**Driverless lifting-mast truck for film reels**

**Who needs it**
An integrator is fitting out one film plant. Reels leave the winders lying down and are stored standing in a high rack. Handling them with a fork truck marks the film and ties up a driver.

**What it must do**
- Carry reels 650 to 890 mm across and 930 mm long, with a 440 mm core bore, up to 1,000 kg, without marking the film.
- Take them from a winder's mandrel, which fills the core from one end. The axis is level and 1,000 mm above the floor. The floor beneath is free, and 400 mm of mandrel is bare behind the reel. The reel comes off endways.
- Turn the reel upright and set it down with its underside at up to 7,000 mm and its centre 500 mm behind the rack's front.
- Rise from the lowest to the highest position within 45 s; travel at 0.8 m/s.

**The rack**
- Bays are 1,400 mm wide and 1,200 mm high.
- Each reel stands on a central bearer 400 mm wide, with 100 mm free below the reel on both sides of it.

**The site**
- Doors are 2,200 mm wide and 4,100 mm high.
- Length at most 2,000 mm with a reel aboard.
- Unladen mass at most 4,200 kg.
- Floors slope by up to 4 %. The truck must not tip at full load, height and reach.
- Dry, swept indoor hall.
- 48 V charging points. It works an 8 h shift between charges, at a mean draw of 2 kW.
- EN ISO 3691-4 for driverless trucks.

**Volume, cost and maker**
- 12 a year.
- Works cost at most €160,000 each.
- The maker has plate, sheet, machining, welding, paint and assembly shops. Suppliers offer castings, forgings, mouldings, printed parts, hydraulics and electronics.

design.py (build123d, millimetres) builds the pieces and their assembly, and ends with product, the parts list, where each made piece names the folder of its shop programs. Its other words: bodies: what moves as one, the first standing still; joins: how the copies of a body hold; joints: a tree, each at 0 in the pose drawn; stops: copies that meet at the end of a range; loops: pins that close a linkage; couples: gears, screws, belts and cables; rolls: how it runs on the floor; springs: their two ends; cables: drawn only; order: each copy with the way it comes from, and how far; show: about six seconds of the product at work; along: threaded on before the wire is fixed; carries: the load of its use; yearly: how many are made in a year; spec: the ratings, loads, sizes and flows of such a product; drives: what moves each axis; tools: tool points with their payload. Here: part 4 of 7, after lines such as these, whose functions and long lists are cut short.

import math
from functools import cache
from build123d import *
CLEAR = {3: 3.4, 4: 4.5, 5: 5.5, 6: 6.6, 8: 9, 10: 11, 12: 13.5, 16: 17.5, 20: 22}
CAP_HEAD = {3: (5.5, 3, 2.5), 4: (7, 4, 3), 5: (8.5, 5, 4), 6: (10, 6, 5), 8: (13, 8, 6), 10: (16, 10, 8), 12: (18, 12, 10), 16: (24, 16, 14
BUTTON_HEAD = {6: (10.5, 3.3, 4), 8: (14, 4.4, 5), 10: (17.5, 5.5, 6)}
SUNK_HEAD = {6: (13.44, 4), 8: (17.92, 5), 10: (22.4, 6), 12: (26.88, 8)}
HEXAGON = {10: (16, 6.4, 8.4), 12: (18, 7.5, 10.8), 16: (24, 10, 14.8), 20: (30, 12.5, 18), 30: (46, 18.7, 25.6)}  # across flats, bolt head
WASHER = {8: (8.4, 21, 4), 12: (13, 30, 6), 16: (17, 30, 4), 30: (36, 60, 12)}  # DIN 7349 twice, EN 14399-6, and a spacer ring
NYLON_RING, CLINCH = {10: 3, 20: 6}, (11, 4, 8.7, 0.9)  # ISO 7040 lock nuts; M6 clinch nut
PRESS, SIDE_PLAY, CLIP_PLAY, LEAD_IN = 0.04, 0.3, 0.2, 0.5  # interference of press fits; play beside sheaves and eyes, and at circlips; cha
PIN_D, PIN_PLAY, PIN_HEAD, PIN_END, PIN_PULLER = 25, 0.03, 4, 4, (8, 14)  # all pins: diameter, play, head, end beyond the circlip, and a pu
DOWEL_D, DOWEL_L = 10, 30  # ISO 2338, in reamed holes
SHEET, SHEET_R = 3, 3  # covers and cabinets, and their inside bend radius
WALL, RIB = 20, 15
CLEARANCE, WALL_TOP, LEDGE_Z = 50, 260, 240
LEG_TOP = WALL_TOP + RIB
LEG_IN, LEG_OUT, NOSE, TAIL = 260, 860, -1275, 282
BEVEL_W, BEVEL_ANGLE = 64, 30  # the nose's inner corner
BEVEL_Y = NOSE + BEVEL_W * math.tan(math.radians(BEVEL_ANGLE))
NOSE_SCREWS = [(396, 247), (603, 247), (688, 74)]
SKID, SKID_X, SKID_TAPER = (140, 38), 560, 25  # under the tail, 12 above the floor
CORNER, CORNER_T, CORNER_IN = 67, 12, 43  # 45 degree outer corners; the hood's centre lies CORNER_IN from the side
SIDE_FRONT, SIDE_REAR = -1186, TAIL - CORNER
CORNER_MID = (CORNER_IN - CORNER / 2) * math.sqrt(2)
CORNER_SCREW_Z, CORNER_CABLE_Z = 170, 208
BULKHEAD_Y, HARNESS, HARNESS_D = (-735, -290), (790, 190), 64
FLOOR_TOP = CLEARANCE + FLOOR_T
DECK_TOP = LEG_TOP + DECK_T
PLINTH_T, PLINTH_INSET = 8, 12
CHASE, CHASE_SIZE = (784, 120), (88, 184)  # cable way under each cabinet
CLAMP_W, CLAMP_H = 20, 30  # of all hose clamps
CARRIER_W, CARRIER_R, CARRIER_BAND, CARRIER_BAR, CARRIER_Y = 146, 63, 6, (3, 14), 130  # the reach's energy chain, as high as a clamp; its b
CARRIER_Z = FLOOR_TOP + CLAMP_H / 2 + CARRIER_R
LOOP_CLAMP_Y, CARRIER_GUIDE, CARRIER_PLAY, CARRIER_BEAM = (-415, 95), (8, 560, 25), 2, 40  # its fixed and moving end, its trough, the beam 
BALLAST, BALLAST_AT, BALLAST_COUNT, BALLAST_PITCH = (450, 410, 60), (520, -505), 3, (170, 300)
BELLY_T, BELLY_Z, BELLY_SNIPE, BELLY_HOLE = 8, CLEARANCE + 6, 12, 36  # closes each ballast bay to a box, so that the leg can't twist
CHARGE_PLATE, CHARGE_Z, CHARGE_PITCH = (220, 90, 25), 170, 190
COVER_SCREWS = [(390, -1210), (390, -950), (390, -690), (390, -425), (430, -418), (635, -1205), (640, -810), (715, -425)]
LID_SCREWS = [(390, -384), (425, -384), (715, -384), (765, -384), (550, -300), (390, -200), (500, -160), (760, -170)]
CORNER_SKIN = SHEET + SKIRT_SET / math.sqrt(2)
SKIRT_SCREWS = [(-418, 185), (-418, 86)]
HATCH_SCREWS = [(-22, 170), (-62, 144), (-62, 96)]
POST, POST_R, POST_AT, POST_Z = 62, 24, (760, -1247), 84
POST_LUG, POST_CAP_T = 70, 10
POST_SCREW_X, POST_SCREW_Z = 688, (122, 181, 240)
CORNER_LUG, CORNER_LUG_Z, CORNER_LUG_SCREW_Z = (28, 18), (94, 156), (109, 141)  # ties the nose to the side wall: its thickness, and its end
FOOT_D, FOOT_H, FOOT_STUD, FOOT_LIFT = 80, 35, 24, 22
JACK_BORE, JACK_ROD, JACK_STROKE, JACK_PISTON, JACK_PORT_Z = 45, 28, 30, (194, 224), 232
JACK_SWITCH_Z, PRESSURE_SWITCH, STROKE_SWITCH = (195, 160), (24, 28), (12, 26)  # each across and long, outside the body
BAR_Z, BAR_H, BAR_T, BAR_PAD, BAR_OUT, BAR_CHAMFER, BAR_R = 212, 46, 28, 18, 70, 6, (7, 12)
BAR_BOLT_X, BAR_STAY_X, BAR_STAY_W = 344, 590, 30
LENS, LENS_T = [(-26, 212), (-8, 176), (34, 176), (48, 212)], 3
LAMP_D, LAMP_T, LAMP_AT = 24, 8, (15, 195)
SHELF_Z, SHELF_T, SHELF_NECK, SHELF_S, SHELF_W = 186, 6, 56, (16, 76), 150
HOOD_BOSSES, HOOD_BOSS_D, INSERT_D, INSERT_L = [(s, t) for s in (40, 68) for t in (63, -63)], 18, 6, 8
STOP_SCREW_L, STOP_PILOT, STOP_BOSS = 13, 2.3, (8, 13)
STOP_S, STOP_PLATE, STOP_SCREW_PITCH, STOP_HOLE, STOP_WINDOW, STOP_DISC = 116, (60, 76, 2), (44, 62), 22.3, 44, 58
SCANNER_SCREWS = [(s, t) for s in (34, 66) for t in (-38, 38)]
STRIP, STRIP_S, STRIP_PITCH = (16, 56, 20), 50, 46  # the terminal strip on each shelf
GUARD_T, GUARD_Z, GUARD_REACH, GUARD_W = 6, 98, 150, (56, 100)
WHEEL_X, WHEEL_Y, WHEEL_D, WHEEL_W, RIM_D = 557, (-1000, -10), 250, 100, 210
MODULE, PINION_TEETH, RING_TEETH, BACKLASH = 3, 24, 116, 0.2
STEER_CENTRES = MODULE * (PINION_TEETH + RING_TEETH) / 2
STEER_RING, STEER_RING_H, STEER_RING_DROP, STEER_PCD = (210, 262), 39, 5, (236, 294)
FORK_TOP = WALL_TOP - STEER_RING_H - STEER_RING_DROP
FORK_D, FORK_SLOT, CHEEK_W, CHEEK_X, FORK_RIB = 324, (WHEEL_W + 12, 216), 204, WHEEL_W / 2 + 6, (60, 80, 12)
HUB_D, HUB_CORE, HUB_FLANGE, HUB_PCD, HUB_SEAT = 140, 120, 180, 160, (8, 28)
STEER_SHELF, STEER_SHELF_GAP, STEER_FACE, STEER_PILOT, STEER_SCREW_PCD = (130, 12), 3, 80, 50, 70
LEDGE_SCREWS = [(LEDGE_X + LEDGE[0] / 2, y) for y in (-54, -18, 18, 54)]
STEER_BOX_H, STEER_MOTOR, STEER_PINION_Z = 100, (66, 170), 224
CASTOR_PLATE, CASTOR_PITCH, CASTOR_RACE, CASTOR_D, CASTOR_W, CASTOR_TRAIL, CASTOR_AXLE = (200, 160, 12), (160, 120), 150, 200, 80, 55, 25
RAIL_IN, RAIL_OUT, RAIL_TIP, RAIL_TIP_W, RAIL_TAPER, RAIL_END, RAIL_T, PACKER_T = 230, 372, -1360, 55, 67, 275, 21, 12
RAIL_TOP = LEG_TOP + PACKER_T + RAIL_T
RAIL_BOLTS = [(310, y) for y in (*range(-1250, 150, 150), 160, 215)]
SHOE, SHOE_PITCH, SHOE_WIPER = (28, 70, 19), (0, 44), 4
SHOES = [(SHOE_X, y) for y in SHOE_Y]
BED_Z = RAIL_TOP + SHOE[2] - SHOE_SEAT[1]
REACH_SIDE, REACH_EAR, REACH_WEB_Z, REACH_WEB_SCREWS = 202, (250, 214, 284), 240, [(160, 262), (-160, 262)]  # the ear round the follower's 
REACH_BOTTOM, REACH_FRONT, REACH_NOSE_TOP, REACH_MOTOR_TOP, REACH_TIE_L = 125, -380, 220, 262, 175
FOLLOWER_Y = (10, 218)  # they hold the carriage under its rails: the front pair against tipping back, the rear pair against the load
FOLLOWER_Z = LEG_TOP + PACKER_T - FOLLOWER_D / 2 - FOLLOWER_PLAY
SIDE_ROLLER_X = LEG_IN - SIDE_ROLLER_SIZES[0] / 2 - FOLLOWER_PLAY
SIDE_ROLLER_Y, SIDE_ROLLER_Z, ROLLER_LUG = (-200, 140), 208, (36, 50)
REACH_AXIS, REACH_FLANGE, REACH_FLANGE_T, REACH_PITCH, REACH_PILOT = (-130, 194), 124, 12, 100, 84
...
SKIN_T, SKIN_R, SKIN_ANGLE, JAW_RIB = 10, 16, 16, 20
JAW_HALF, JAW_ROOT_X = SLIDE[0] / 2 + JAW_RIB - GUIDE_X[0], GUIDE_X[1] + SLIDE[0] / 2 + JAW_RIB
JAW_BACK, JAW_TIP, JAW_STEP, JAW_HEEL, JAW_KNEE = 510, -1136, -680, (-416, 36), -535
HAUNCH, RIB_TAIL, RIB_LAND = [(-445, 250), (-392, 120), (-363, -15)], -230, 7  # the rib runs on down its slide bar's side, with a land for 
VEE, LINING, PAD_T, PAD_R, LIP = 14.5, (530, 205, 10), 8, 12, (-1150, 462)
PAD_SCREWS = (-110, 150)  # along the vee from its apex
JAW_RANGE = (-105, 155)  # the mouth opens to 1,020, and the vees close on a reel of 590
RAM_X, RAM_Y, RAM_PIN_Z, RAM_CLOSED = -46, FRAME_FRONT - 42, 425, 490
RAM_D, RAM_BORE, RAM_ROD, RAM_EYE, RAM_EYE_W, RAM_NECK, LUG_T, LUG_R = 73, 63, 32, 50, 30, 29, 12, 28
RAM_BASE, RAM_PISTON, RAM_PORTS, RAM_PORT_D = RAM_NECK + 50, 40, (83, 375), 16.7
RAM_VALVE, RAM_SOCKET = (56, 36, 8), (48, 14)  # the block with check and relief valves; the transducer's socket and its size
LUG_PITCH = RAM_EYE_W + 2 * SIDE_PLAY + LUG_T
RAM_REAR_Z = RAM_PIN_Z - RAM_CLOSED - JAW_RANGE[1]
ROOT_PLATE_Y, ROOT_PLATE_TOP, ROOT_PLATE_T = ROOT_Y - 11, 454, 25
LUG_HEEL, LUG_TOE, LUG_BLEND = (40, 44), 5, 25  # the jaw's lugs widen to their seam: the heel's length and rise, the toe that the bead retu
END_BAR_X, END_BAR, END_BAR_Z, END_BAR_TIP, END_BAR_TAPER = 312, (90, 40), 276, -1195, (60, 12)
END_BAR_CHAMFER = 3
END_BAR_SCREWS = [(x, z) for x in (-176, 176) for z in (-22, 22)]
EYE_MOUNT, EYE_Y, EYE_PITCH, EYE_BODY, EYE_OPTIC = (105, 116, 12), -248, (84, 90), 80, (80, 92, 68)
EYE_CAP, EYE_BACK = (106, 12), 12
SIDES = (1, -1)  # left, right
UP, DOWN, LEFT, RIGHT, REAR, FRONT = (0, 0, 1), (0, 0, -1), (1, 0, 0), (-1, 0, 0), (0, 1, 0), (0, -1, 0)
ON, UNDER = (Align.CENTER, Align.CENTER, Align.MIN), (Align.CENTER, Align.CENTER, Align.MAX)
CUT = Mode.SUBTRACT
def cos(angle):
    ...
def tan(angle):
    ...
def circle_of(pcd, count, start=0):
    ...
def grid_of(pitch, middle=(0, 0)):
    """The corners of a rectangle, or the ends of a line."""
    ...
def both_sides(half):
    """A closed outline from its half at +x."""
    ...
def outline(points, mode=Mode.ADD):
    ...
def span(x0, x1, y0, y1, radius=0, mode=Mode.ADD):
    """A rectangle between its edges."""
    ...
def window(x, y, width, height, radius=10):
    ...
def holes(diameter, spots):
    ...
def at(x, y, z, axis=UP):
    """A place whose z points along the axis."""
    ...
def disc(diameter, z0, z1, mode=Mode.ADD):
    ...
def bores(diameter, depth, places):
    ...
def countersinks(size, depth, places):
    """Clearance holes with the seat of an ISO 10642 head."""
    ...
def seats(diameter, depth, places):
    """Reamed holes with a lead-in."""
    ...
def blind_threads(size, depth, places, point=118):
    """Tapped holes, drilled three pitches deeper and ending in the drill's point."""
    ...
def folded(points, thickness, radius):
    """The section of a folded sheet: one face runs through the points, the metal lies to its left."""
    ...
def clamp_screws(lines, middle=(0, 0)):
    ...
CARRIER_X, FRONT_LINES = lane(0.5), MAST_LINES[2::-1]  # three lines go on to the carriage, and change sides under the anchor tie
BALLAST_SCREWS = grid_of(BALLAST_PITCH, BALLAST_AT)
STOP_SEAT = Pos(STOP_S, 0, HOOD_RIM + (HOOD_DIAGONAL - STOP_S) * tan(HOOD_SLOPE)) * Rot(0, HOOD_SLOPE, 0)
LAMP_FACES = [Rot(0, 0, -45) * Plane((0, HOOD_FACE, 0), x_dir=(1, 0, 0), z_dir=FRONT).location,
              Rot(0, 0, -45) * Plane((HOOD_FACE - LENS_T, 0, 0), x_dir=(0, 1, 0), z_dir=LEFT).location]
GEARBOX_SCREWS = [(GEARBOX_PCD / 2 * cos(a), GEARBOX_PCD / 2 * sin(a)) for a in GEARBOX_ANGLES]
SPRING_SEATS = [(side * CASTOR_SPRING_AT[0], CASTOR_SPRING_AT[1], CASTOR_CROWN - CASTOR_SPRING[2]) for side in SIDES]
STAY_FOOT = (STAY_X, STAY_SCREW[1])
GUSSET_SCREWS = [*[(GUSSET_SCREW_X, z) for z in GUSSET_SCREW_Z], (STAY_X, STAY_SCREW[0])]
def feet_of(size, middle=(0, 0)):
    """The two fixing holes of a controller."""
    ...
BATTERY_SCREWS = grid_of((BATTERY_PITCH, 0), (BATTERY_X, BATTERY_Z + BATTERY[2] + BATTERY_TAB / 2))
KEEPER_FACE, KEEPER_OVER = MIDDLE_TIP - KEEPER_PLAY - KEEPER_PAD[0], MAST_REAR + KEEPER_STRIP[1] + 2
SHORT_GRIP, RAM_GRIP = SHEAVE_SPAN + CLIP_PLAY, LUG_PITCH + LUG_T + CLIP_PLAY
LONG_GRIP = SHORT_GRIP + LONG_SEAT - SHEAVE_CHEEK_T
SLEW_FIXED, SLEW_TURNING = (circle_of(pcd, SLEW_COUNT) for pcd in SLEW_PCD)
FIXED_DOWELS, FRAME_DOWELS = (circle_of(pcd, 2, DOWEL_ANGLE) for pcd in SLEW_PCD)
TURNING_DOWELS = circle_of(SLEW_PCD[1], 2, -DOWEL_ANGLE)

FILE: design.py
def make_valve_block():
    with BuildPart() as block:
        Box(*VALVE_BLOCK, align=ON)
        chamfer(block.edges().filter_by(Axis.Z), 3)
        Box(*VALVE_BOSS, align=(Align.CENTER, Align.MAX, Align.MAX))
        with Locations((0, 0, VALVE_BLOCK[2])), GridLocations(28, 0, 3, 1):
            Cylinder(13, 30, align=ON)  # solenoids of the rotator's and the jaws' valves
        bores(CLEAR[8], VALVE_BLOCK[2], [(*p, VALVE_BLOCK[2]) for p in grid_of((VALVE_PITCH, 0))])
    return block.part


def make_distance_sensor():
    """Seats at z = 0 and looks along -y."""
    with BuildPart() as sensor:
        Box(*RANGER, align=UNDER)
        chamfer(sensor.edges().group_by(Axis.Z)[0], 2)
        bores(4, 8, grid_of((0, RANGER_PITCH)))
    return sensor.part


def make_spacer_ring():
    """A hole and a radial slot locate it on the slewing ring's dowels; its own two dowels locate the clamp frame."""
    with BuildPart() as ring:
        with BuildSketch():
            Circle(SLEW_RING[1] / 2)
            holes(SLEW_RING[0], [(0, 0)])
            holes(CLEAR[12], SLEW_TURNING)
        extrude(amount=SPACER_T)
        seats(DOWEL_D, SPACER_T, [at(*TURNING_DOWELS[0], 0, DOWN), *[(*p, SPACER_T) for p in FRAME_DOWELS]])
        with BuildSketch(), Locations(TURNING_DOWELS[1]):
            SlotOverall(*DOWEL_SLOT, rotation=-DOWEL_ANGLE)
        extrude(amount=DOWEL_DEPTH, mode=CUT)
    return ring.part


# Clamp

GUIDE_HOLES = [GUIDE_PITCH * (k - (GUIDE_COUNT - 1) / 2) for k in range(GUIDE_COUNT)]
RAIL_SEATS = [side * (abs(x) + (GUIDE_W - RAIL_SEAT) / 2) for side in SIDES for x in GUIDE_X]
SHANK_SCREWS = [(x, way * END_BAR_Z + z) for way in SIDES for x, z in END_BAR_SCREWS]


def make_clamp_frame():
    with BuildPart() as frame:
        with BuildSketch():
            RectangleRounded(2 * FRAME_HALF, 2 * FRAME_H, 6)
            for way in SIDES:
                window(0, way * FRAME_H, 2 * FRAME_NOTCH[0], 2 * (FRAME_H - FRAME_NOTCH[1]), 25)
            holes(FRAME_BORE, [(0, 0)])
            holes(6, [(side * x, z) for side in SIDES for x in GUIDE_X for z in GUIDE_HOLES])
        extrude(amount=FRAME_T)
        with Locations(*[(x, 0, FRAME_T) for x in RAIL_SEATS]):
            Box(RAIL_SEAT, 2 * FRAME_H, SEAT_DEPTH, align=UNDER, mode=CUT)
        countersinks(12, FRAME_T, [(*p, FRAME_T) for p in SLEW_TURNING + SHANK_SCREWS])
        seats(DOWEL_D, FRAME_T, [at(*p, 0, DOWN) for p in FRAME_DOWELS])
    return frame.part


def make_ram_lug(length, heel=False):
    """Welded on at x = 0; the pin lies the length away."""
    with BuildPart() as lug:
        with BuildSketch() as shape:
            span(0, length, -LUG_R, LUG_R)
            if heel:
                knee, foot = (LUG_HEEL[0], -LUG_R), -LUG_R - LUG_HEEL[1]
                outline([(0, foot), (LUG_TOE, foot), knee, (0, -LUG_R)])
                fillet(shape.vertices().sort_by_distance(knee)[0], LUG_BLEND)
            with Locations((length, 0)):
                Circle(LUG_R)
            holes(PIN_D, [(length, 0)])
        extrude(amount=LUG_T / 2, both=True)
    return lug.part


FRAME_LUG, JAW_LUG = FRAME_FRONT - RAM_Y, RAM_Y - ROOT_PLATE_Y


def make_eye_mount():
    with BuildPart() as mount:
        with BuildSketch():
            RectangleRounded(EYE_MOUNT[0], EYE_MOUNT[1], 10)
            holes(CLEAR[5], grid_of(EYE_PITCH))
            window(-EYE_MOUNT[0] / 2, 0, 40, 16, 4)  # for the cable
        extrude(amount=EYE_MOUNT[2])
    return mount.part


def make_head_scanner():
    """Its optic looks forward, along -x, from under a cap that stands on the housing's rear wall."""
    (small, large, height), (length, width) = EYE_OPTIC, (EYE_MOUNT[0] + 10, EYE_MOUNT[1] + 4)
    top = EYE_BODY + height
    with BuildPart() as scanner:
        with BuildSketch() as shape:
            Rectangle(length, width)
            chamfer(shape.vertices().group_by(Axis.X)[0], 24)
        extrude(amount=EYE_BODY)
        with Locations((0, 0, EYE_BODY)):
            Cone(small / 2 - 8, large / 2, height - EYE_CAP[1], align=ON)
        with BuildSketch(Plane.XY.offset(EYE_BODY)):
            span(length / 2 - EYE_BACK, length / 2, -width / 2, width / 2)
        extrude(amount=height - EYE_CAP[1])
        with BuildSketch(Plane.XY.offset(top)) as cap:
            span(length / 2 - EYE_CAP[0], length / 2, -width / 2, width / 2)
            fillet(cap.vertices().group_by(Axis.X)[0], 40)
        extrude(amount=-EYE_CAP[1])
        fillet(scanner.edges().group_by(Axis.Z)[-1], 4)
        with Locations((length / 2 - 16, 0, top)), GridLocations(0, 18, 1, 2):
            Box(14, 4, 1, align=UNDER, mode=CUT)  # the status lamps' windows
        bores(5, 12, [at(*p, 0, DOWN) for p in grid_of(EYE_PITCH)])
    return scanner.part


def make_end_bar():
    half, (taper, narrower) = END_BAR[0] / 2, END_BAR_TAPER
    with BuildPart() as bar:
        with BuildSketch() as shape:
            side = [(FRAME_Y + END_BAR[1], half), (END_BAR_TIP + taper, half), (END_BAR_TIP, half - narrower)]
            outline(side + [(y, -z) for y, z in reversed(side)])
            fillet(shape.vertices().group_by(Axis.X)[0], 10)
        extrude(amount=END_BAR[1])
        chamfer(bar.edges().group_by(Axis.Z)[-1], END_BAR_CHAMFER)
    return bar.part


def make_end_bar_shank():
    with BuildPart() as shank:
        with BuildSketch():
            span(-FRAME_HALF, END_BAR_X, -END_BAR[0] / 2, END_BAR[0] / 2)
            holes(12, END_BAR_SCREWS)
        extrude(amount=END_BAR[1])
    return shank.part


def guide_section(play):
    w, n, h = GUIDE_W / 2 + play, GUIDE_WAIST / 2 + play, GUIDE_H
    return both_sides([(w, -play), (w, 0.45 * h), (n, 0.58 * h), (n, 0.68 * h), (w, 0.8 * h), (w, 0.95 * h + play), (w - 1, h + play)])


def make_guide_rail():
    with BuildPart() as rail:
        with BuildSketch(Plane.XZ):
            outline(guide_section(0))
        extrude(amount=GUIDE_L / 2, both=True)
        with Locations(*[(0, y, GUIDE_H) for y in GUIDE_HOLES]):
            CounterBoreHole(3.5, 5.5, GUIDE_SINK)
    return rail.part


def make_guide_block():
    with BuildPart() as block:
        with Locations((0, 0, BLOCK_TOP)):
            Box(BLOCK[0], BLOCK[1] - 26, BLOCK_TOP - 5.5, align=UNDER)
        with Locations((0, 0, BLOCK_TOP - 2)):
            Box(BLOCK[0] - 2, BLOCK[1], BLOCK_TOP - 7.5, align=UNDER)  # end caps
        with BuildSketch(Plane.XZ):
            outline(guide_section(0.15))
        extrude(amount=BLOCK[1], both=True, mode=CUT)
        bores(6, BLOCK_THREAD, [(*p, BLOCK_TOP) for p in grid_of(BLOCK_PITCH)])
    return block.part


BLOCK_SCREWS = [p for z in BLOCK_Z for p in grid_of(BLOCK_PITCH, (0, z))]


def make_slide_bar():
    with BuildPart() as bar:
        with BuildSketch():
            span(-SLIDE[0] / 2, SLIDE[0] / 2, *SLIDE_Z)
        extrude(amount=SLIDE[1])
        with Locations(*[(0, z) for z in BLOCK_Z]):
            Box(SLIDE[0], BLOCK_SEAT, SEAT_DEPTH, align=ON, mode=CUT)
        with Locations(*[(*p, SLIDE[1]) for p in BLOCK_SCREWS]):
            CounterBoreHole(CLEAR[6] / 2, SLIDE_SINK[0] / 2, SLIDE_SINK[1])
    return bar.part


def vee(y, depth):
    """The point at y on the vee that lies so deep behind the lining's face."""
    return y, (REEL_D / 2 + depth) / cos(VEE) - abs(y - REEL_Y) * tan(VEE)


def vee_place(x, along, depth):
    """A place on one flank of the vee, with its z toward the reel."""
    way = 1 if along > 0 else -1
    return Pos(x, *vee(REEL_Y + along, depth)) * Rot(180 - way * VEE, 0, 0)


PAD_BACK = LINING[2] + PAD_T
SKIN_LINE = [(JAW_TIP, JAW_BACK - (REEL_Y - JAW_TIP) * tan(SKIN_ANGLE)), (REEL_Y, JAW_BACK), (JAW_HEEL[0], JAW_BACK), (JAW_HEEL[0] + JAW_HEEL[1], JAW_BACK - JAW_HEEL[1])]
RIB_X = (-JAW_HALF, JAW_ROOT_X - JAW_RIB, JAW_HALF - JAW_RIB)


def make_jaw_skin():
    with BuildPart() as skin:
        with BuildSketch(Plane.YZ):
            add(folded(SKIN_LINE[::-1], SKIN_T, SKIN_R))
        extrude(amount=JAW_HALF, both=True)
        with BuildSketch():
            span(JAW_ROOT_X, 2 * JAW_HALF, JAW_STEP, 0, 10)
        extrude(amount=2 * JAW_BACK, mode=CUT)
    return skin.part


def make_jaw_rib(short=False):
    with BuildPart() as rib:
        with BuildSketch() as shape:
            tip, top, heel = JAW_TIP + 16, JAW_BACK - SKIN_T, SLIDE_Z[1] - 16
            under = [vee(tip, PAD_BACK), vee(REEL_Y, PAD_BACK), vee(JAW_STEP, PAD_BACK)]
            back, knee = SLIDE_Y - RIB_LAND, JAW_HEEL[0] - SKIN_T
            tail = [(SLIDE_Y - SLIDE[1] / 2, RIB_TAIL), (back, RIB_TAIL), (back, heel), (knee + top - heel, heel), (knee, top)]
            root = [(JAW_STEP, top)] if short else [(JAW_KNEE, ROOT_Z), *HAUNCH, (HAUNCH[-1][0], RIB_TAIL + 80), *tail]
            apex = REEL_Y + SKIN_T * tan(SKIN_ANGLE / 2)
            outline(under + root + [(apex, top), (tip, top - (apex - tip) * tan(SKIN_ANGLE))])
            fillet(shape.vertices().sort_by_distance((apex, top))[0], 2 * SKIN_R)
        extrude(amount=JAW_RIB)
        blind_threads(6, 10, [Plane.YZ.location.inverse() * vee_place(JAW_RIB / 2, along, LINING[2]) * Pos(0, 0, -PAD_T) for along in PAD_SCREWS])
    return rib.part


def make_jaw_root():
    with BuildPart() as plate:
        with BuildSketch():
            span(RIB_X[0] + JAW_RIB, RIB_X[1], ROOT_Z, ROOT_PLATE_TOP)
        extrude(amount=ROOT_PLATE_T)
    return plate.part


WEB_FROM, WEB_TO = Vector(JAW_KNEE, ROOT_Z), Vector(vee(JAW_STEP, PAD_BACK))


def make_jaw_web():
    with BuildPart() as web:
        with BuildSketch():
            span(RIB_X[0] + JAW_RIB, RIB_X[1], 6 - (WEB_TO - WEB_FROM).length, 0)
        extrude(amount=SKIN_T)
    return web.part


PAD_PLACES = [vee_place(x + JAW_RIB / 2, along, LINING[2]) for x in RIB_X for along in PAD_SCREWS]


def make_jaw_pad():
    with BuildPart() as pad:
        with BuildSketch(Plane.YZ):
            add(folded([LIP, vee(LIP[0], LINING[2]), vee(REEL_Y, LINING[2]), vee(JAW_STEP - 4, LINING[2])], PAD_T, PAD_R))
        extrude(amount=JAW_HALF + 2, both=True)
        countersinks(6, PAD_T, PAD_PLACES)
    return pad.part


def make_lining():
    with BuildPart() as lining:
        with BuildSketch():
            RectangleRounded(LINING[0], LINING[1], 6)
        extrude(amount=LINING[2])
    return lining.part


def ram_eye(x, way):
    with Locations((x + way * RAM_NECK / 2, 0, 0)):
        Box(RAM_NECK, RAM_EYE_W, 0.8 * RAM_EYE)
    with Locations(at(x, 0, 0, REAR)):
        Cylinder(RAM_EYE / 2, RAM_EYE_W)
        Cylinder(PIN_D / 2 + 0.1, RAM_EYE_W, mode=CUT)

def make_ram_barrel():
    """63/32 x 260 cylinder: the rear pin along y at the origin, the rod toward +x, the G 3/8 ports and the transducer's socket on top."""
    end = RAM_CLOSED - RAM_NECK - 12
    with BuildPart() as barrel:
        with Locations(Plane.YZ):
            disc(RAM_D, RAM_NECK, end)
            chamfer(barrel.edges().filter_by(GeomType.CIRCLE), 2)
            disc(RAM_D, end - 10, end - 8.5, CUT)  # the gland's joint
            disc(RAM_D - 2, end - 10, end - 8.5)
        with Locations((RAM_PORTS[1] - RAM_VALVE[0] / 4, 0, 0)):
            Box(RAM_VALVE[0], RAM_VALVE[1], RAM_D / 2 + RAM_VALVE[2], align=ON)
        with Locations((RAM_SOCKET[0], 0, 0)):
            disc(RAM_SOCKET[1], 0, RAM_D / 2 + 10)
        with Locations(*[(x, 0, 0) for x in RAM_PORTS]):
            disc(RAM_PORT_D + 8, 0, RAM_D / 2 + 10)
            disc(RAM_PORT_D, RAM_D / 2 - 2, RAM_D / 2 + 10, CUT)
        with Locations(Plane.YZ):
            disc(RAM_BORE, RAM_BASE, RAM_BASE + RAM_PISTON + JAW_RANGE[1] - JAW_RANGE[0], CUT)
            disc(RAM_ROD + 0.1, RAM_BASE, end, CUT)
        ram_eye(0, 1)
    return barrel.part


def make_ram_rod():
    with BuildPart() as rod:
        with Locations(Plane.YZ):
            disc(RAM_BORE - 0.1, RAM_BASE, RAM_BASE + RAM_PISTON)
            disc(RAM_ROD, RAM_BASE, RAM_CLOSED - RAM_NECK)
        ram_eye(RAM_CLOSED, -1)
    return rod.part


def make_reel():
    with BuildPart() as reel:
        disc(REEL_D, 0, REEL_L)
        disc(REEL_BORE, 0, REEL_L, CUT)
    return reel.part


# Standard fasteners: the face that bears on the work at z = 0, the shank toward -z

def socket(key, top, depth):
    with BuildSketch(Plane.XY.offset(top)) as hexagon:
        RegularPolygon(key / 2, 6, major_radius=False)
    extrude(hexagon.sketch, amount=-depth, mode=CUT)


@cache
def make_cap_screw(size, length):
    diameter, height, key = CAP_HEAD[size]
    with BuildPart() as screw:
        disc(diameter, 0, height)
        disc(size, -length, 0)
        socket(key, height, 0.55 * height)
    return screw.part


@cache
def make_button_screw(size, length):
    diameter, height, key = BUTTON_HEAD[size]
    with BuildPart() as screw:
        disc(diameter, 0, height)
        fillet(screw.edges().group_by(Axis.Z)[-1], 0.75 * height)
        disc(size, -length, 0)
        socket(key, height, 0.6 * height)
    return screw.part


@cache
def make_countersunk_screw(size, length):
    diameter, key = SUNK_HEAD[size]
    with BuildPart() as screw:
        Cone(size / 2, diameter / 2, (diameter - size) / 2, align=UNDER)
        disc(size, -length, 0)
        socket(key, 0, 0.35 * size)
    return screw.part


@cache
def make_hexagon_bolt(size, length):
    with BuildPart() as bolt:
        with BuildSketch():
            RegularPolygon(HEXAGON[size][0] / 2, 6, major_radius=False)
        extrude(amount=HEXAGON[size][1])
        disc(size, -length, 0)
    return bolt.part


@cache
def make_nut(size, thin=False, nylon=False):
    flats, _, height = HEXAGON[size]
    with BuildPart() as nut:
        with BuildSketch():
            RegularPolygon(flats / 2, 6, major_radius=False)
        extrude(amount=size / 2 if thin else height)
        if nylon:
            with Locations((0, 0, height)):
                Cone(0.47 * flats, 0.4 * flats, NYLON_RING[size], align=ON)
        disc(size, 0, 2 * height, CUT)
    return nut.part


@cache
def make_washer(size):
    bore, outside, thickness = WASHER[size]
    with BuildPart() as washer:
        disc(outside, 0, thickness)
        disc(bore, 0, thickness, CUT)
    return washer.part


@cache
def make_clinch_nut():
    body, height, shank, depth = CLINCH
    with BuildPart() as nut:
        disc(body, 0, height)
        disc(shank, -depth, 0)
        disc(6, -depth, height, CUT)
    return nut.part


def make_dowel():
    with BuildPart() as dowel:
        disc(DOWEL_D, 0, DOWEL_L)
        chamfer(dowel.edges().filter_by(GeomType.CIRCLE), 1)
    return dowel.part


def make_tapping_screw():
    with BuildPart() as screw:
        disc(5.6, 0, 2.2)
        fillet(screw.edges().group_by(Axis.Z)[-1], 1.2)
        disc(2.9, -STOP_SCREW_L, 0)
    return screw.part


def make_insert():
    with BuildPart() as insert:
        disc(INSERT_D, -INSERT_L, 0)
        disc(5, -INSERT_L, 0, CUT)
    return insert.part


# Where the copies stand. Left copies come before right ones, and the upper jaw's before the lower jaw's.

def flat(z, thickness):
    """A level plate on the left, and turned over on the right."""
    return [Pos(0, 0, z), Pos(0, 0, z + thickness) * Rot(0, 180, 0)]


def lengthwise(x, thickness, z=0):
    """An upright plate along y that begins at x, on the left and on the right."""
    return [Pos(0, 0, z) * Plane.YZ.offset(start).location for start in (x, -x - thickness)]


def across(y, thickness, z=0):
    """An upright plate along x that begins at y, on the left and turned round on the right."""
    return [Plane((0, y + thickness, z), x_dir=LEFT, z_dir=FRONT).location, Plane((0, y, z), x_dir=RIGHT, z_dir=REAR).location]


def mirrored(spots, axis):
    """Places at these points and at their mirror images."""
    return [at(side * x, y, z, (side * axis[0], axis[1], axis[2])) for side in SIDES for x, y, z in spots]


def within(frames, places):
    return [frame * place for frame in frames for place in places]


def facing(y):
    """The rotator's axis at y: x across, y up, z forward."""
    return HEAD * Plane.XZ.offset(-y).location


def on_backplate(side, x, z, depth=0):
    return Plane((side * x, GEAR_Y + depth, z), x_dir=RIGHT, z_dir=REAR).location


def on_door(x, z):
    return Plane((x, CAB_DEPTH + DOOR_T, z), x_dir=RIGHT, z_dir=REAR).location


HERE, HALF_TURN = Location(), Rot(0, 0, 180)
CORNER_Y = {-1: SIDE_FRONT - CORNER_IN, 1: SIDE_REAR + CORNER_IN}
CORNER_SIGNS = [(1, -1), (1, 1), (-1, -1), (-1, 1)]  # left front, left rear, right front, right rear
CORNERS = [Pos(side * (LEG_OUT - CORNER_IN), CORNER_Y[end]) * Rot(0, 0, math.degrees(math.atan2(end, side))) for side, end in CORNER_SIGNS]
CORNER_PLATES = [corner * Pos(0, -side * end * CORNER_MID) for corner, (side, end) in zip(CORNERS, CORNER_SIGNS)]
SCANNER_CORNERS, PLAIN_CORNERS = CORNERS[1:3], CORNERS[::3]
STOPS = within(CORNERS, [STOP_SEAT * Pos(0, 0, STOP_PLATE[2] + 1)])
MODULES = [Pos(WHEEL_X, WHEEL_Y[1]), Pos(-WHEEL_X, WHEEL_Y[0]) * HALF_TURN]  # left rear, right front
AXLES = within(MODULES, [Plane((0, 0, WHEEL_D / 2), x_dir=REAR, z_dir=LEFT).location])
STEERING_FACE = FORK_TOP - STEER_SHELF_GAP - STEER_SHELF[1]
STEERING = within(MODULES, [Pos(-STEER_CENTRES, 0, STEERING_FACE)])
CASTORS = [Pos(WHEEL_X, WHEEL_Y[0], WALL_TOP), Pos(-WHEEL_X, WHEEL_Y[1], WALL_TOP)]
CASTOR_AXLES = within(CASTORS, [at(0, CASTOR_TRAIL, CASTOR_D / 2 - WALL_TOP, LEFT)])
REACH_DRIVE = Plane((REACH_SIDE, *REACH_AXIS), x_dir=DOWN, z_dir=LEFT).location
REACH_PINION = WALL + 8
PINIONS = within(STEERING, [Pos(0, 0, STEER_PINION_Z - STEERING_FACE) * Rot(0, 0, 180 / PINION_TEETH)]) + [REACH_DRIVE * Pos(0, 0, REACH_PINION)]
SIDE_ROLLERS = mirrored([(SIDE_ROLLER_X, y, SIDE_ROLLER_Z) for y in SIDE_ROLLER_Y], UP)
FOLLOWERS = mirrored([(REACH_SIDE + WALL, y, FOLLOWER_Z) for y in FOLLOWER_Y], LEFT)
STOP_BLOCK = Plane((LEG_IN, *REACH_STOP_AT), x_dir=REAR, z_dir=RIGHT).location
HEAD = Pos(0, 0, AXIS_Z)
JAWS = [HEAD, HEAD * Rot(0, 180, 0)]
JAW_FRONT, RAM_UPRIGHT = Plane.XZ.location, Plane((0, 0, 0), x_dir=UP, z_dir=FRONT).location
EYE = HEAD * Plane((FRAME_HALF, EYE_Y, 0), x_dir=REAR, z_dir=LEFT).location
LONG_STUBS = (mirrored([(OUTER_X - OUTER_WEB, MAST_Y, MAST_Z + MAST_L - ROLLER_END)], RIGHT) + mirrored([(MIDDLE_X, MAST_Y, STAGE_Z + ROLLER_END)], LEFT)
              + mirrored([(MIDDLE_X - RAIL_WEB, MAST_Y, MAST_TOP - ROLLER_END)], RIGHT) + mirrored([(INNER_X, MAST_Y, STAGE_Z + ROLLER_END)], LEFT))
SHORT_STUBS = mirrored([(CARRIAGE_X, MAST_Y, AXIS_Z + way * CARRIAGE_ROLLERS) for way in SIDES], LEFT)
ROLLERS = within(LONG_STUBS, [Pos(0, 0, LONG_STUB - ROLLER_W)]) + within(SHORT_STUBS, [Pos(0, 0, SHORT_STUB - ROLLER_W)])
STUB_ENDS = within(ROLLERS, [Pos(0, 0, ROLLER_W - STUB_BACK)])
SHEAVES = mirrored([(CHAIN_X, *SHEAVE_AT)], LEFT) + mirrored([(FREE_CHAIN_X, FREE_AT[1], FREE_SHEAVE_Z)], LEFT)
SHEAVE_PINS = [at(side * (CHAIN_X + SHEAVE_SPAN / 2 + CLIP_PLAY - grip), *SHEAVE_AT, (-side, 0, 0)) for side, grip in zip(SIDES, (LONG_GRIP, SHORT_GRIP))]
RAM_PINS = within(JAWS, [at(RAM_X + way * (LUG_PITCH + LUG_T) / 2, RAM_Y, z, (way, 0, 0)) for z, way in ((RAM_REAR_Z, -1), (RAM_PIN_Z, 1))])
DOWELLED = [(Pos(0, 0, MAST_Z), MAST_DOWELS), (facing(SLEW_Y), FIXED_DOWELS), (facing(FRAME_Y + SPACER_T), TURNING_DOWELS), (facing(FRAME_Y), FRAME_DOWELS)]
BULKHEADS = [across(y, RIB)[k] for k in (0, 1) for y in BULKHEAD_Y]
LIFTS = [Pos(side * LIFT_AT[0], LIFT_AT[1], MAST_Z) * Rot(0, 0, math.degrees(math.atan2(FEED_AT[1] - LIFT_AT[1], side * (FEED_AT[0] - LIFT_AT[0])))) for side in SIDES]
BATTERY_BARS = [Pos(side * BATTERY_X, KEEP_BAR_Y, CAB_Z + CAB_FLOOR_T) for side in SIDES]
RUNNERS = [Pos(x, CAB_DEPTH / 2, CAB_Z + CAB_FLOOR_T) for side in SIDES for x, _ in grid_of((RUNNER_PITCH[0], 0), (side * BATTERY_X, 0))]
DOOR_HANDLES = [on_door(side * x, z) for side in SIDES for x, z in HANDLES]
CARRIER_TOP = CARRIER_Z + CARRIER_R
LOOP_CLAMPS = [Pos(CARRIER_X, y, z) for y, z in zip(LOOP_CLAMP_Y, (FLOOR_TOP, CARRIER_TOP - CLAMP_H / 2))]
TIE_CLAMP_Z = INNER_TIE_Z[1] + CLAMP_W / 2
MAST_CLAMPS = [  # on the upper yoke, and behind the anchor tie
    Plane((HOSE_X, YOKE_BACK, YOKE_Z + WALL / 2), x_dir=LEFT, z_dir=FRONT).location, Plane((HOSE_X, MAST_REAR, TIE_CLAMP_Z), x_dir=LEFT, z_dir=REAR).location]
FRONT_CLAMP = Plane((FRONT_CLAMP_X, MAST_REAR - ANCHOR_TIE_T, TIE_CLAMP_Z), x_dir=LEFT, z_dir=FRONT).location
KEEPER_PADS = [Plane((side * KEEPER_FACE, KEEPER_OVER - KEEPER_PAD[1] / 2, BRACKET_Z[0] - KEEPER_T / 2), x_dir=REAR, z_dir=(side, 0, 0)).location for side in SIDES]
CHAIN_LUG_Z, CROSS_TIE_Z = AXIS_Z + CARRIAGE_BOTTOM - WALL, FREE_SHEAVE_Z - CROSS_TIE_DROP - CROSS_TIE[2]
ANCHORS = [  # where each chain begins and ends: x, y, the top of the plate that holds the anchor, and its thickness
    (CHAIN_X, SHEAVE_AT[0] + CHAIN_PCD / 2, LIFT_LUG_Z, LIFT_LUG[1]), (CHAIN_X, SHEAVE_AT[0] - CHAIN_PCD / 2, ANCHOR_BLOCK_Z + ANCHOR_BLOCK[2] / 2, ANCHOR_BLOCK[2]),
    (FREE_CHAIN_X, FREE_AT[1] + CHAIN_PCD / 2, ANCHOR_BEAM_Z + ANCHOR_BEAM_T, ANCHOR_BEAM_T), (FREE_CHAIN_X, FREE_AT[1] - CHAIN_PCD / 2, CHAIN_LUG_Z + WALL, WALL)]
ANCHOR_SEATS = [(x, y, z - under - ANCHOR_TAIL + ANCHOR_STUD) for x, y, z, under in ANCHORS]  # two nuts set and lock each one's height
RAIL_FEET = {"Outer": (OUTER_X, MAST_Z), "Middle": (MIDDLE_X, STAGE_Z), "Inner": (INNER_X, STAGE_Z)}
NOTCHED = ("Outer", "Middle")


def flanges(stage, hand):
    """The left rail's rear flange and the right rail's front one (hand = 1), or the other two."""
    x, z = RAIL_FEET[stage]
    return [Pos(side * x, MAST_Y + side * hand * (MAST_DEPTH - FLANGE) / 2, z) * Rot(0, 0, side * 90) for side in SIDES]


PLACES = {
    "Left inner wall": lengthwise(LEG_IN, WALL)[:1],
    "Right inner wall": lengthwise(LEG_IN, WALL)[1:],
    "Side wall": lengthwise(LEG_OUT - WALL, WALL),
    "Left nose plate": across(NOSE, WALL)[:1],
    "Right nose plate": across(NOSE, WALL)[:1],
    "Nose bevel": [turn * Pos(LEG_IN, BEVEL_Y) * Rot(0, 0, -BEVEL_ANGLE) for turn in flat((CLEARANCE + WALL_TOP) / 2, 0)],
    "Front corner plate": CORNER_PLATES[::2],
    "Rear corner plate": CORNER_PLATES[1::2],
    "Tail plate": across(TAIL - WALL, WALL)[:1],
    "Tail skid": [Pos(side * SKID_X, 0) * across(TAIL - WALL, WALL)[0] for side in SIDES],
    "Bulkhead": BULKHEADS,
    "Belly plate": flat(BELLY_Z, BELLY_T),
    "Harness bush": within(BULKHEADS, [Pos(*HARNESS, RIB)]),
    "Corner bush": within(CORNER_PLATES, [at(0, 0, CORNER_CABLE_Z, LEFT)]),
    "Floor plate": [Pos(0, 0, CLEARANCE)],
    "Carrier guide": [Pos(CARRIER_X + side * (CARRIER_W / 2 + CARRIER_PLAY + CARRIER_GUIDE[0] / 2), LOOP_CLAMP_Y[0] + 15, FLOOR_TOP) for side in SIDES],
    "Cable carrier": [Pos(CARRIER_X, CARRIER_Y, CARRIER_Z)],
    "Loop clamp": LOOP_CLAMPS,
    "Loop clamp screw": within(LOOP_CLAMPS, [Pos(*p, CLAMP_H) for p in clamp_screws(LOOP_LINES)]),
    "Top plate": flat(WALL_TOP, RIB),
    "Steering ledge": within(STEERING, [Pos(0, 0, STEER_SHELF[1])]),
    "Steering shelf": STEERING,
    "Steering shelf screw": within(STEERING, [at(*p, 0, DOWN) for p in LEDGE_SCREWS]),
    "Left deck": [Pos(0, 0, LEG_TOP)],
    "Right deck": [Pos(0, 0, LEG_TOP)],
    "Hood shelf": within(CORNERS, [Pos(0, 0, SHELF_Z)]),
    "Plinth": flat(DECK_TOP, PLINTH_T),
    "Ballast plate": [Pos(side * BALLAST_AT[0], BALLAST_AT[1], WALL_TOP - (k + 1) * BALLAST[2]) for side in SIDES for k in range(BALLAST_COUNT)],
    "Ballast washer": mirrored([(*p, WALL_TOP - BALLAST_COUNT * BALLAST[2]) for p in BALLAST_SCREWS], DOWN),
    "Ballast screw": mirrored([(*p, WALL_TOP - BALLAST_COUNT * BALLAST[2] - WASHER[12][2]) for p in BALLAST_SCREWS], DOWN),
    "Charging contacts": [across(TAIL, 0, CHARGE_Z)[1]],
    "Charging contact screw": [at(x, TAIL + CHARGE_PLATE[2], z, REAR) for x, z in grid_of((CHARGE_PITCH, 0), (0, CHARGE_Z))],
    "Left leg cover": [HERE],
    "Right leg cover": [HERE],
    "Leg lid": flat(LEG_TOP, SHEET),
    "Cover screw": mirrored([(*p, LEG_TOP + SHEET) for p in COVER_SCREWS + LID_SCREWS], UP),
    "Left skirt": [HERE],
    "Right skirt": [HERE],
    "Left hatch": [HERE],
    "Right hatch": [HERE],
    "Skirt screw": mirrored([(LEG_OUT + SHEET, *p) for p in SKIRT_SCREWS + HATCH_SCREWS], LEFT),
    "Corner screw": within(PLAIN_CORNERS, [at(CORNER_SKIN, k * CORNER_MID, CORNER_SCREW_Z, LEFT) for k in SIDES]),
    "Left jack body": [Pos(POST_AT[0], POST_AT[1])],
    "Right jack body": [Pos(-POST_AT[0], POST_AT[1])],
    "Jack rod": [Pos(side * POST_AT[0], POST_AT[1]) for side in SIDES],
    "Jack pressure switch": mirrored([(POST_AT[0], POST_AT[1] + POST / 2, JACK_SWITCH_Z[0])], REAR),
    "Jack stroke switch": mirrored([(POST_AT[0], POST_AT[1] + POST / 2, JACK_SWITCH_Z[1])], REAR),
    "Jack valve": mirrored([(POST_AT[0], POST_AT[1] + POST / 2, JACK_PORT_Z)], REAR),
    "Jack cap": [turn * Pos(*POST_AT) for turn in flat(LEG_TOP, POST_CAP_T)],
    "Jack screw": [place for side, plate in zip(SIDES, CORNER_PLATES[::2])
                   for place in [at(side * POST_SCREW_X, NOSE, z, FRONT) for z in POST_SCREW_Z] + [plate * at(0, 0, z, LEFT) for z in CORNER_LUG_SCREW_Z]],
    "Jack foot": mirrored([(*POST_AT, FOOT_LIFT + FOOT_H)], UP),
    "Nose bar": [turn * Pos(0, NOSE) for turn in flat(BAR_Z, 0)],
    "Nose bar bolt": mirrored([(BAR_BOLT_X, NOSE - BAR_PAD, BAR_Z)], FRONT),
    "Nose bar screw": mirrored([(BAR_STAY_X, NOSE + WALL, BAR_Z)], REAR),
    "Nose screw": mirrored([(x, NOSE, z) for x, z in NOSE_SCREWS], FRONT),
    "Hood": CORNERS,
    "Hood insert": within(CORNERS, [at(*p, SHELF_Z + SHELF_T, DOWN) for p in HOOD_BOSSES]),
    "Hood screw": within(CORNERS, [at(*p, SHELF_Z, DOWN) for p in HOOD_BOSSES]),
    "Terminal strip": within(CORNERS, [Pos(STRIP_S, 0, SHELF_Z + SHELF_T)]),
    "Terminal strip screw": within(CORNERS, [Pos(*p, SHELF_Z + SHELF_T + GEAR_FOOT) for p in grid_of((0, STRIP_PITCH), (STRIP_S, 0))]),
    "Lens": within(CORNERS, LAMP_FACES),
    "Indicator lamp": within(CORNERS, [LAMP_FACES[0] * Pos(*LAMP_AT, LENS_T), LAMP_FACES[1] * at(*LAMP_AT, 0, DOWN)]),
    "Stop plate": within(CORNERS, [STOP_SEAT]),
    "Stop plate screw": within(CORNERS, [STOP_SEAT * Pos(*p, STOP_PLATE[2]) for p in grid_of(STOP_SCREW_PITCH)]),
    "Stop disc": within(STOPS, [Pos(0, 0, -1)]),
    "Stop button body": STOPS,
    "Stop button head": STOPS,
    "Stop button nut": within(STOPS, [Pos(0, 0, -1)]),
    "Stop button contacts": STOPS,
    "Floor scanner": within(SCANNER_CORNERS, [Pos(0, 0, SHELF_Z)]),
    "Floor scanner screw": within(SCANNER_CORNERS, [Pos(*p, SHELF_Z + SHELF_T) for p in SCANNER_SCREWS]),
    "Scanner guard": SCANNER_CORNERS,
    "Guard screw": within(SCANNER_CORNERS, [at(CORNER_SKIN + GUARD_T, k * CORNER_MID, CORNER_SCREW_Z, LEFT) for k in SIDES]),
    "Steering ring inner": within(MODULES, [Pos(0, 0, WALL_TOP)]),
    "Steering ring outer": within(MODULES, [Pos(0, 0, FORK_TOP)]),
    "Steering ring screw": within(MODULES, [at(*p, WALL_TOP - STEER_RING_H + 12, DOWN) for p in circle_of(STEER_PCD[0], 8, 22.5)]),
    "Fork plate": within(MODULES, [Pos(0, 0, FORK_TOP - RIB)]),
    "Fork cheek": within(AXLES, [Pos(0, 0, CHEEK_X)]),
    "Fork rib": within(MODULES, [Pos(CHEEK_X + WALL, 0) * across(y, FORK_RIB[2], FORK_TOP - RIB)[0] for y in (CHEEK_W / 2 - FORK_RIB[2], -CHEEK_W / 2)]),
    "Fork screw": within(MODULES, [at(*p, FORK_TOP - RIB, DOWN) for p in circle_of(STEER_PCD[1], 8, 22.5)]),
    "Drive motor": AXLES,
    "Drive rotor": AXLES,
    "Hub gearbox": AXLES,
    "Wheel hub": AXLES,
    "Gearbox screw": within(AXLES, [Pos(*p, CHEEK_X + WALL) for p in GEARBOX_SCREWS]),
    "Wheel rim": AXLES,
    "Wheel tread": AXLES,
    "Wheel screw": within(AXLES, [at(*p, 9 - WHEEL_W / 2, DOWN) for p in circle_of(HUB_PCD, 8)]),
    "Steering motor": STEERING,
    "Steering shaft": within(STEERING, [Rot(0, 0, 180 / PINION_TEETH)]),
    "Steering motor screw": within(STEERING, [Pos(*p, STEER_SHELF[1]) for p in circle_of(STEER_SCREW_PCD, 4, 45)]),
    "Pinion": PINIONS,
    "Castor plate": CASTORS[1:],
    "Castor fork": CASTORS[1:],
    "Castor centre": CASTOR_AXLES[1:],
    "Castor tread": CASTOR_AXLES[1:],
    "Sprung castor plate": CASTORS[:1],
    "Sprung castor fork": CASTORS[:1],
    "Sprung castor arm": CASTORS[:1],
    "Castor spring": within(CASTORS[:1], [Pos(p) for p in SPRING_SEATS]),
    "Sprung castor centre": CASTOR_AXLES[:1],
    "Sprung castor tread": CASTOR_AXLES[:1],
    "Castor screw": within(CASTORS, [at(*p, -CASTOR_PLATE[2], DOWN) for p in grid_of(CASTOR_PITCH)]),
    "Rail packer": flat(LEG_TOP, PACKER_T),
    "Reach rail": flat(LEG_TOP + PACKER_T, RAIL_T),

    "Rail washer": mirrored([(*p, RAIL_TOP) for p in RAIL_BOLTS], UP),
    "Rail bolt": mirrored([(*p, RAIL_TOP + WASHER[16][2]) for p in RAIL_BOLTS], UP),
    "Rack": lengthwise(LEG_IN - RACK_W, RACK_W, RACK_PITCH_Z)[:1],
    "Rack washer": [at(LEG_IN - RACK_W + RACK_SEAT[1], y, RACK_PITCH_Z - RACK_SCREW_DROP, RIGHT) for y in RACK_SCREWS],
    "Rack screw": [at(LEG_IN - RACK_W + RACK_SEAT[1] - WASHER[8][2], y, RACK_PITCH_Z - RACK_SCREW_DROP, RIGHT) for y in RACK_SCREWS],
    "Reach stop": [STOP_BLOCK],
    "Reach stop screw": [STOP_BLOCK * Pos(*p, RACK_W) for p in grid_of((REACH_STOP_PITCH, 0))],
    "Buffer": mirrored([(REACH_SIDE + WALL / 2, TAIL - WALL, BUFFER_Z)], FRONT),
    "Bed": [Pos(0, 0, BED_Z)],
    "Reach side": lengthwise(REACH_SIDE, WALL),
    "Reach tie": [Pos(0, REACH_FRONT + REACH_TIE_L / 2, REACH_NOSE_TOP - WEB)],
    "Reach web": across(MAST_FRONT + 4, RIB)[:1],
    "Reach web screw": [at(x, MAST_FRONT + 4, z, FRONT) for x, z in REACH_WEB_SCREWS],
    "Carrier beam": [Pos(0, LOOP_CLAMP_Y[1], CARRIER_TOP - CLAMP_H / 2 - WEB)],
    "Roller shoe": [Pos(side * x, y, RAIL_TOP) for side in SIDES for x, y in SHOES],
    "Shoe screw": mirrored([(*p, MAST_Z) for shoe in SHOES for p in grid_of(SHOE_PITCH, shoe)], UP),
    "Roller lug": [turn * Pos(REACH_SIDE + WALL, y) for turn in flat(SIDE_ROLLER_Z - WALL, WALL) for y in SIDE_ROLLER_Y],
    "Side roller stud": SIDE_ROLLERS,
    "Side roller ring": SIDE_ROLLERS,
    "Side roller nut": within(SIDE_ROLLERS, [at(0, 0, -WALL, DOWN)]),
    "Follower stud": FOLLOWERS,
    "Follower ring": FOLLOWERS,
    "Follower washer": mirrored([(REACH_SIDE, y, FOLLOWER_Z) for y in FOLLOWER_Y], RIGHT),
    "Follower nut": mirrored([(REACH_SIDE - WASHER[30][2] - 15 * k, y, FOLLOWER_Z) for y in FOLLOWER_Y for k in (0, 1)], RIGHT),
    "Reach motor": [REACH_DRIVE],
    "Reach shaft": [REACH_DRIVE],
    "Reach motor screw": [REACH_DRIVE * at(*p, -REACH_FLANGE_T, DOWN) for p in grid_of((REACH_PITCH, REACH_PITCH))],
    "Left cabinet": [HERE],
    "Right cabinet": [HERE],
    "Cabinet roof": [Pos(side * CAB_MID, 0) for side in SIDES],
    "Cabinet floor": [Pos(0, 0, CAB_Z), Pos(0, CAB_DEPTH, CAB_Z) * HALF_TURN],
    "Cabinet floor screw": mirrored([(*p, CAB_Z + CAB_FLOOR_T) for p in CAB_FLOOR_SCREWS], UP),
    "Cable duct": [Pos(side * CHASE[0], CHASE[1], CAB_Z + CAB_FLOOR_T) for side in SIDES],
    "Door nut": mirrored([(x, CAB_DEPTH - SHEET, z) for x, z in DOOR_SCREWS], FRONT),
    "Panel nut": [at(x, CAB_DEPTH - SHEET, z, FRONT) for x, z in PANEL_SCREWS],
    "Niche nut": mirrored([(CAB_IN + SHEET, *p) for p in NICHE_SCREWS], LEFT),
    "Control door": across(CAB_DEPTH, DOOR_T)[:1],
    "Door": across(CAB_DEPTH, DOOR_T)[1:],
    "Door screw": mirrored([(x, CAB_DEPTH + DOOR_T, z) for x, z in DOOR_SCREWS], REAR),
    "Door handle": DOOR_HANDLES,
    "Door handle screw": within(DOOR_HANDLES, [at(*p, -DOOR_T, DOWN) for p in grid_of((0, HANDLE[0]))]),
    "Control panel": across(CAB_DEPTH, DOOR_T)[:1],
    "Panel screw": [on_door(*p) for p in PANEL_SCREWS],
    "Key switch": [on_door(DEVICES["Key switch"], DEVICE_Z)],
    "Mode selector": [on_door(DEVICES["Mode selector"], DEVICE_Z)],
    "Reset button": [on_door(DEVICES["Reset button"], DEVICE_Z)],
    "Pendant socket": [on_door(DEVICES["Pendant socket"], DEVICE_Z)],
    "Sounder": [on_door(DEVICES["Sounder"], DEVICE_Z)],
    "Device nut": [on_door(x, DEVICE_Z) for x in DEVICES.values()],
    "Niche panel": [HERE],
    "Niche screw": mirrored([(CAB_IN - SHEET, *p) for p in NICHE_SCREWS], RIGHT),
    "Left gusset strap": [Pos(GUSSET_X, 0)],
    "Right gusset strap": [Pos(-GUSSET_X, 0)],
    "Gusset plate": lengthwise(LEG_OUT - GUSSET_T, GUSSET_T),
    "Gusset foot": flat(LEG_TOP, STRAP_T),
    "Stay strap": [Pos(side * STAY_X, 0) for side in SIDES],
    "Stay plate": lengthwise(STAY_X + STAY_W / 2, GUSSET_T),
    "Gusset screw": mirrored([(x, -STRAP_T, z) for x, z in GUSSET_SCREWS], FRONT),
    "Gusset nut": mirrored([(x, SHEET, z) for x, z in GUSSET_SCREWS], REAR),
    "Gusset foot screw": mirrored([*[(GUSSET_SCREW_X, y, z + STRAP_T) for y, z in zip(GUSSET_SCREW_Y, (DECK_TOP, LEG_TOP))], (*STAY_FOOT, RAIL_TOP + STRAP_T)], UP),
    "Light strip": [Plane((side * (LEG_OUT - SHEET), *LIGHT_AT), x_dir=REAR, z_dir=(side, 0, 0)).location for side in SIDES],
    "Control backplate": across(GEAR_Y - BACKPLATE_T, BACKPLATE_T)[:1],
    "Pump backplate": across(GEAR_Y - BACKPLATE_T, BACKPLATE_T)[1:],
    "Backplate boss": mirrored([(x, SHEET, z) for x, z in CAB_SCREWS], REAR),
    "Backplate screw": mirrored([(x, 0, z) for x, z in CAB_SCREWS], FRONT),
    "Battery runner": RUNNERS,
    "Runner screw": within(RUNNERS, [Pos(*p, RUNNER[2]) for p in grid_of((0, RUNNER_PITCH[1]))]),
    "Battery": [Pos(side * BATTERY_X, GEAR_Y, BATTERY_Z) for side in SIDES],
    "Battery screw": mirrored([(x, GEAR_Y + GEAR_FOOT, z) for x, z in BATTERY_SCREWS], REAR),
    "Battery bar": BATTERY_BARS,
    "Battery bar screw": within(BATTERY_BARS, [Pos(*p, KEEP_BAR[2]) for p in grid_of((KEEP_BAR_PITCH, 0))]),
    "Servo drive": [on_backplate(1, *p) for p in CONTROLS["Servo drive"][1]],
    "Navigation computer": [on_backplate(1, *p) for p in CONTROLS["Navigation computer"][1]],
    "Safety controller": [on_backplate(1, *p) for p in CONTROLS["Safety controller"][1]],
    "Valve relay": [on_backplate(1, *p) for p in CONTROLS["Valve relay"][1]],
    "Mast terminals": [on_backplate(1, *p) for p in CONTROLS["Mast terminals"][1]],
    "Converter": [on_backplate(1, *p) for p in CONTROLS["Converter"][1]],
    "Converter fuse": [on_backplate(1, *p) for p in CONTROLS["Converter fuse"][1]],
    "Main fuse": [on_backplate(1, *p) for p in CONTROLS["Main fuse"][1]],
    "Isolator": [on_backplate(1, *p) for p in CONTROLS["Isolator"][1]],
    "Contactor": [on_backplate(1, *p) for p in CONTROLS["Contactor"][1]],
    "Pump controller": [on_backplate(-1, *p) for p in HYDRAULICS["Pump controller"][1]],
    "Valve manifold": [on_backplate(-1, *p) for p in HYDRAULICS["Valve manifold"][1]],
    "Controller screw": [on_backplate(side, *p, GEAR_FOOT) for side, units in zip(SIDES, (CONTROLS, HYDRAULICS)) for size, middles in units.values() for middle in middles for p in feet_of(size, middle)],
    "Power unit": [on_backplate(-1, *PUMP_AT)],
    "Power unit screw": [on_backplate(-1, *p, PUMP_FOOT[2]) for p in grid_of(PUMP_PITCH, PUMP_AT)],
    "Standoff": [on_backplate(1, *p) for p in grid_of(BOARD_PITCH, BOARD_AT)],
    "Distribution board": [on_backplate(1, *BOARD_AT, STANDOFF)],
    "Board screw": [on_backplate(1, *p, STANDOFF + BOARD[2]) for p in grid_of(BOARD_PITCH, BOARD_AT)],
    **{f"{stage} web": [Pos(side * x, MAST_Y, z) * Rot(0, 0, side * 90) for side in SIDES] for stage, (x, z) in RAIL_FEET.items()},
    **{f"{stage} flange": flanges(stage, 1) for stage in NOTCHED},
    **{f"Mirrored {stage.lower()} flange": flanges(stage, -1) for stage in NOTCHED},
    "Inner flange": flanges("Inner", 1) + [place * Pos(0, RAIL_WEB) * HALF_TURN for place in flanges("Inner", -1)],
    "Rail stiffener": [Pos(0, MAST_REAR) * turn for turn in flat(sum(STIFFENER_Z) / 2, 0)],
    "Keeper strip": [Pos(side * (MIDDLE_TIP + KEEPER_STRIP[0] / 2), MAST_REAR, KEEPER_Z[0]) for side in SIDES],
    "Keeper": flat(BRACKET_Z[0] - KEEPER_T, KEEPER_T),
    "Keeper pad": KEEPER_PADS,
    "Keeper pad screw": within(KEEPER_PADS, [at(0, 0, -KEEPER_FINGER, DOWN)]),
    "Keeper washer": mirrored([(*p, BRACKET_Z[0] - KEEPER_T) for p in KEEPER_SCREWS], DOWN),
    "Keeper screw": mirrored([(*p, BRACKET_Z[0] - KEEPER_T - WASHER[8][2]) for p in KEEPER_SCREWS], DOWN),
    "Long stub": LONG_STUBS,
    "Short stub": SHORT_STUBS,
    "Roller inner ring": ROLLERS,
    "Roller outer ring": ROLLERS,
    "Thrust shim": STUB_ENDS,
    "Thrust pad": within(STUB_ENDS, [Pos(0, 0, THRUST_SHIM[1])]),
    "Yoke": [Pos(0, 0, MAST_Z), Pos(0, 0, YOKE_Z)],
    "Yoke web": lengthwise(BOX_X, WEB),
    "Box side": lengthwise(BOX_X, WEB),
    "Box back": across(BOX_REAR, BOX_T)[:1],
    "Box yoke": [Pos(0, 0, z) for z in BOX_YOKE_Z],
    "Mast washer": [at(*p, MAST_Z + WALL) for p in MAST_SCREWS],
    "Mast screw": [at(*p, MAST_Z + WALL + WASHER[16][2]) for p in MAST_SCREWS],
    "Hose clamp": MAST_CLAMPS,
    "Front hose clamp": [FRONT_CLAMP],
    "Hose clamp screw": within(MAST_CLAMPS, [Pos(*p, CLAMP_H) for p in clamp_screws(MAST_LINES)]) + [FRONT_CLAMP * Pos(*p, CLAMP_H) for p in clamp_screws(FRONT_LINES)],
    "Cylinder bracket": [flat(z, WALL)[k] for k in (0, 1) for z in BRACKET_Z],
    "Bracket web": [Pos(0, MAST_REAR + WALL + 5) * place for place in lengthwise(LIFT_AT[0] + LIFT_D / 2 + 8, WEB, BRACKET_Z[0] + WALL)],
    "Middle tie": across(TIE_Y, TIE_T, STAGE_Z)[:1],
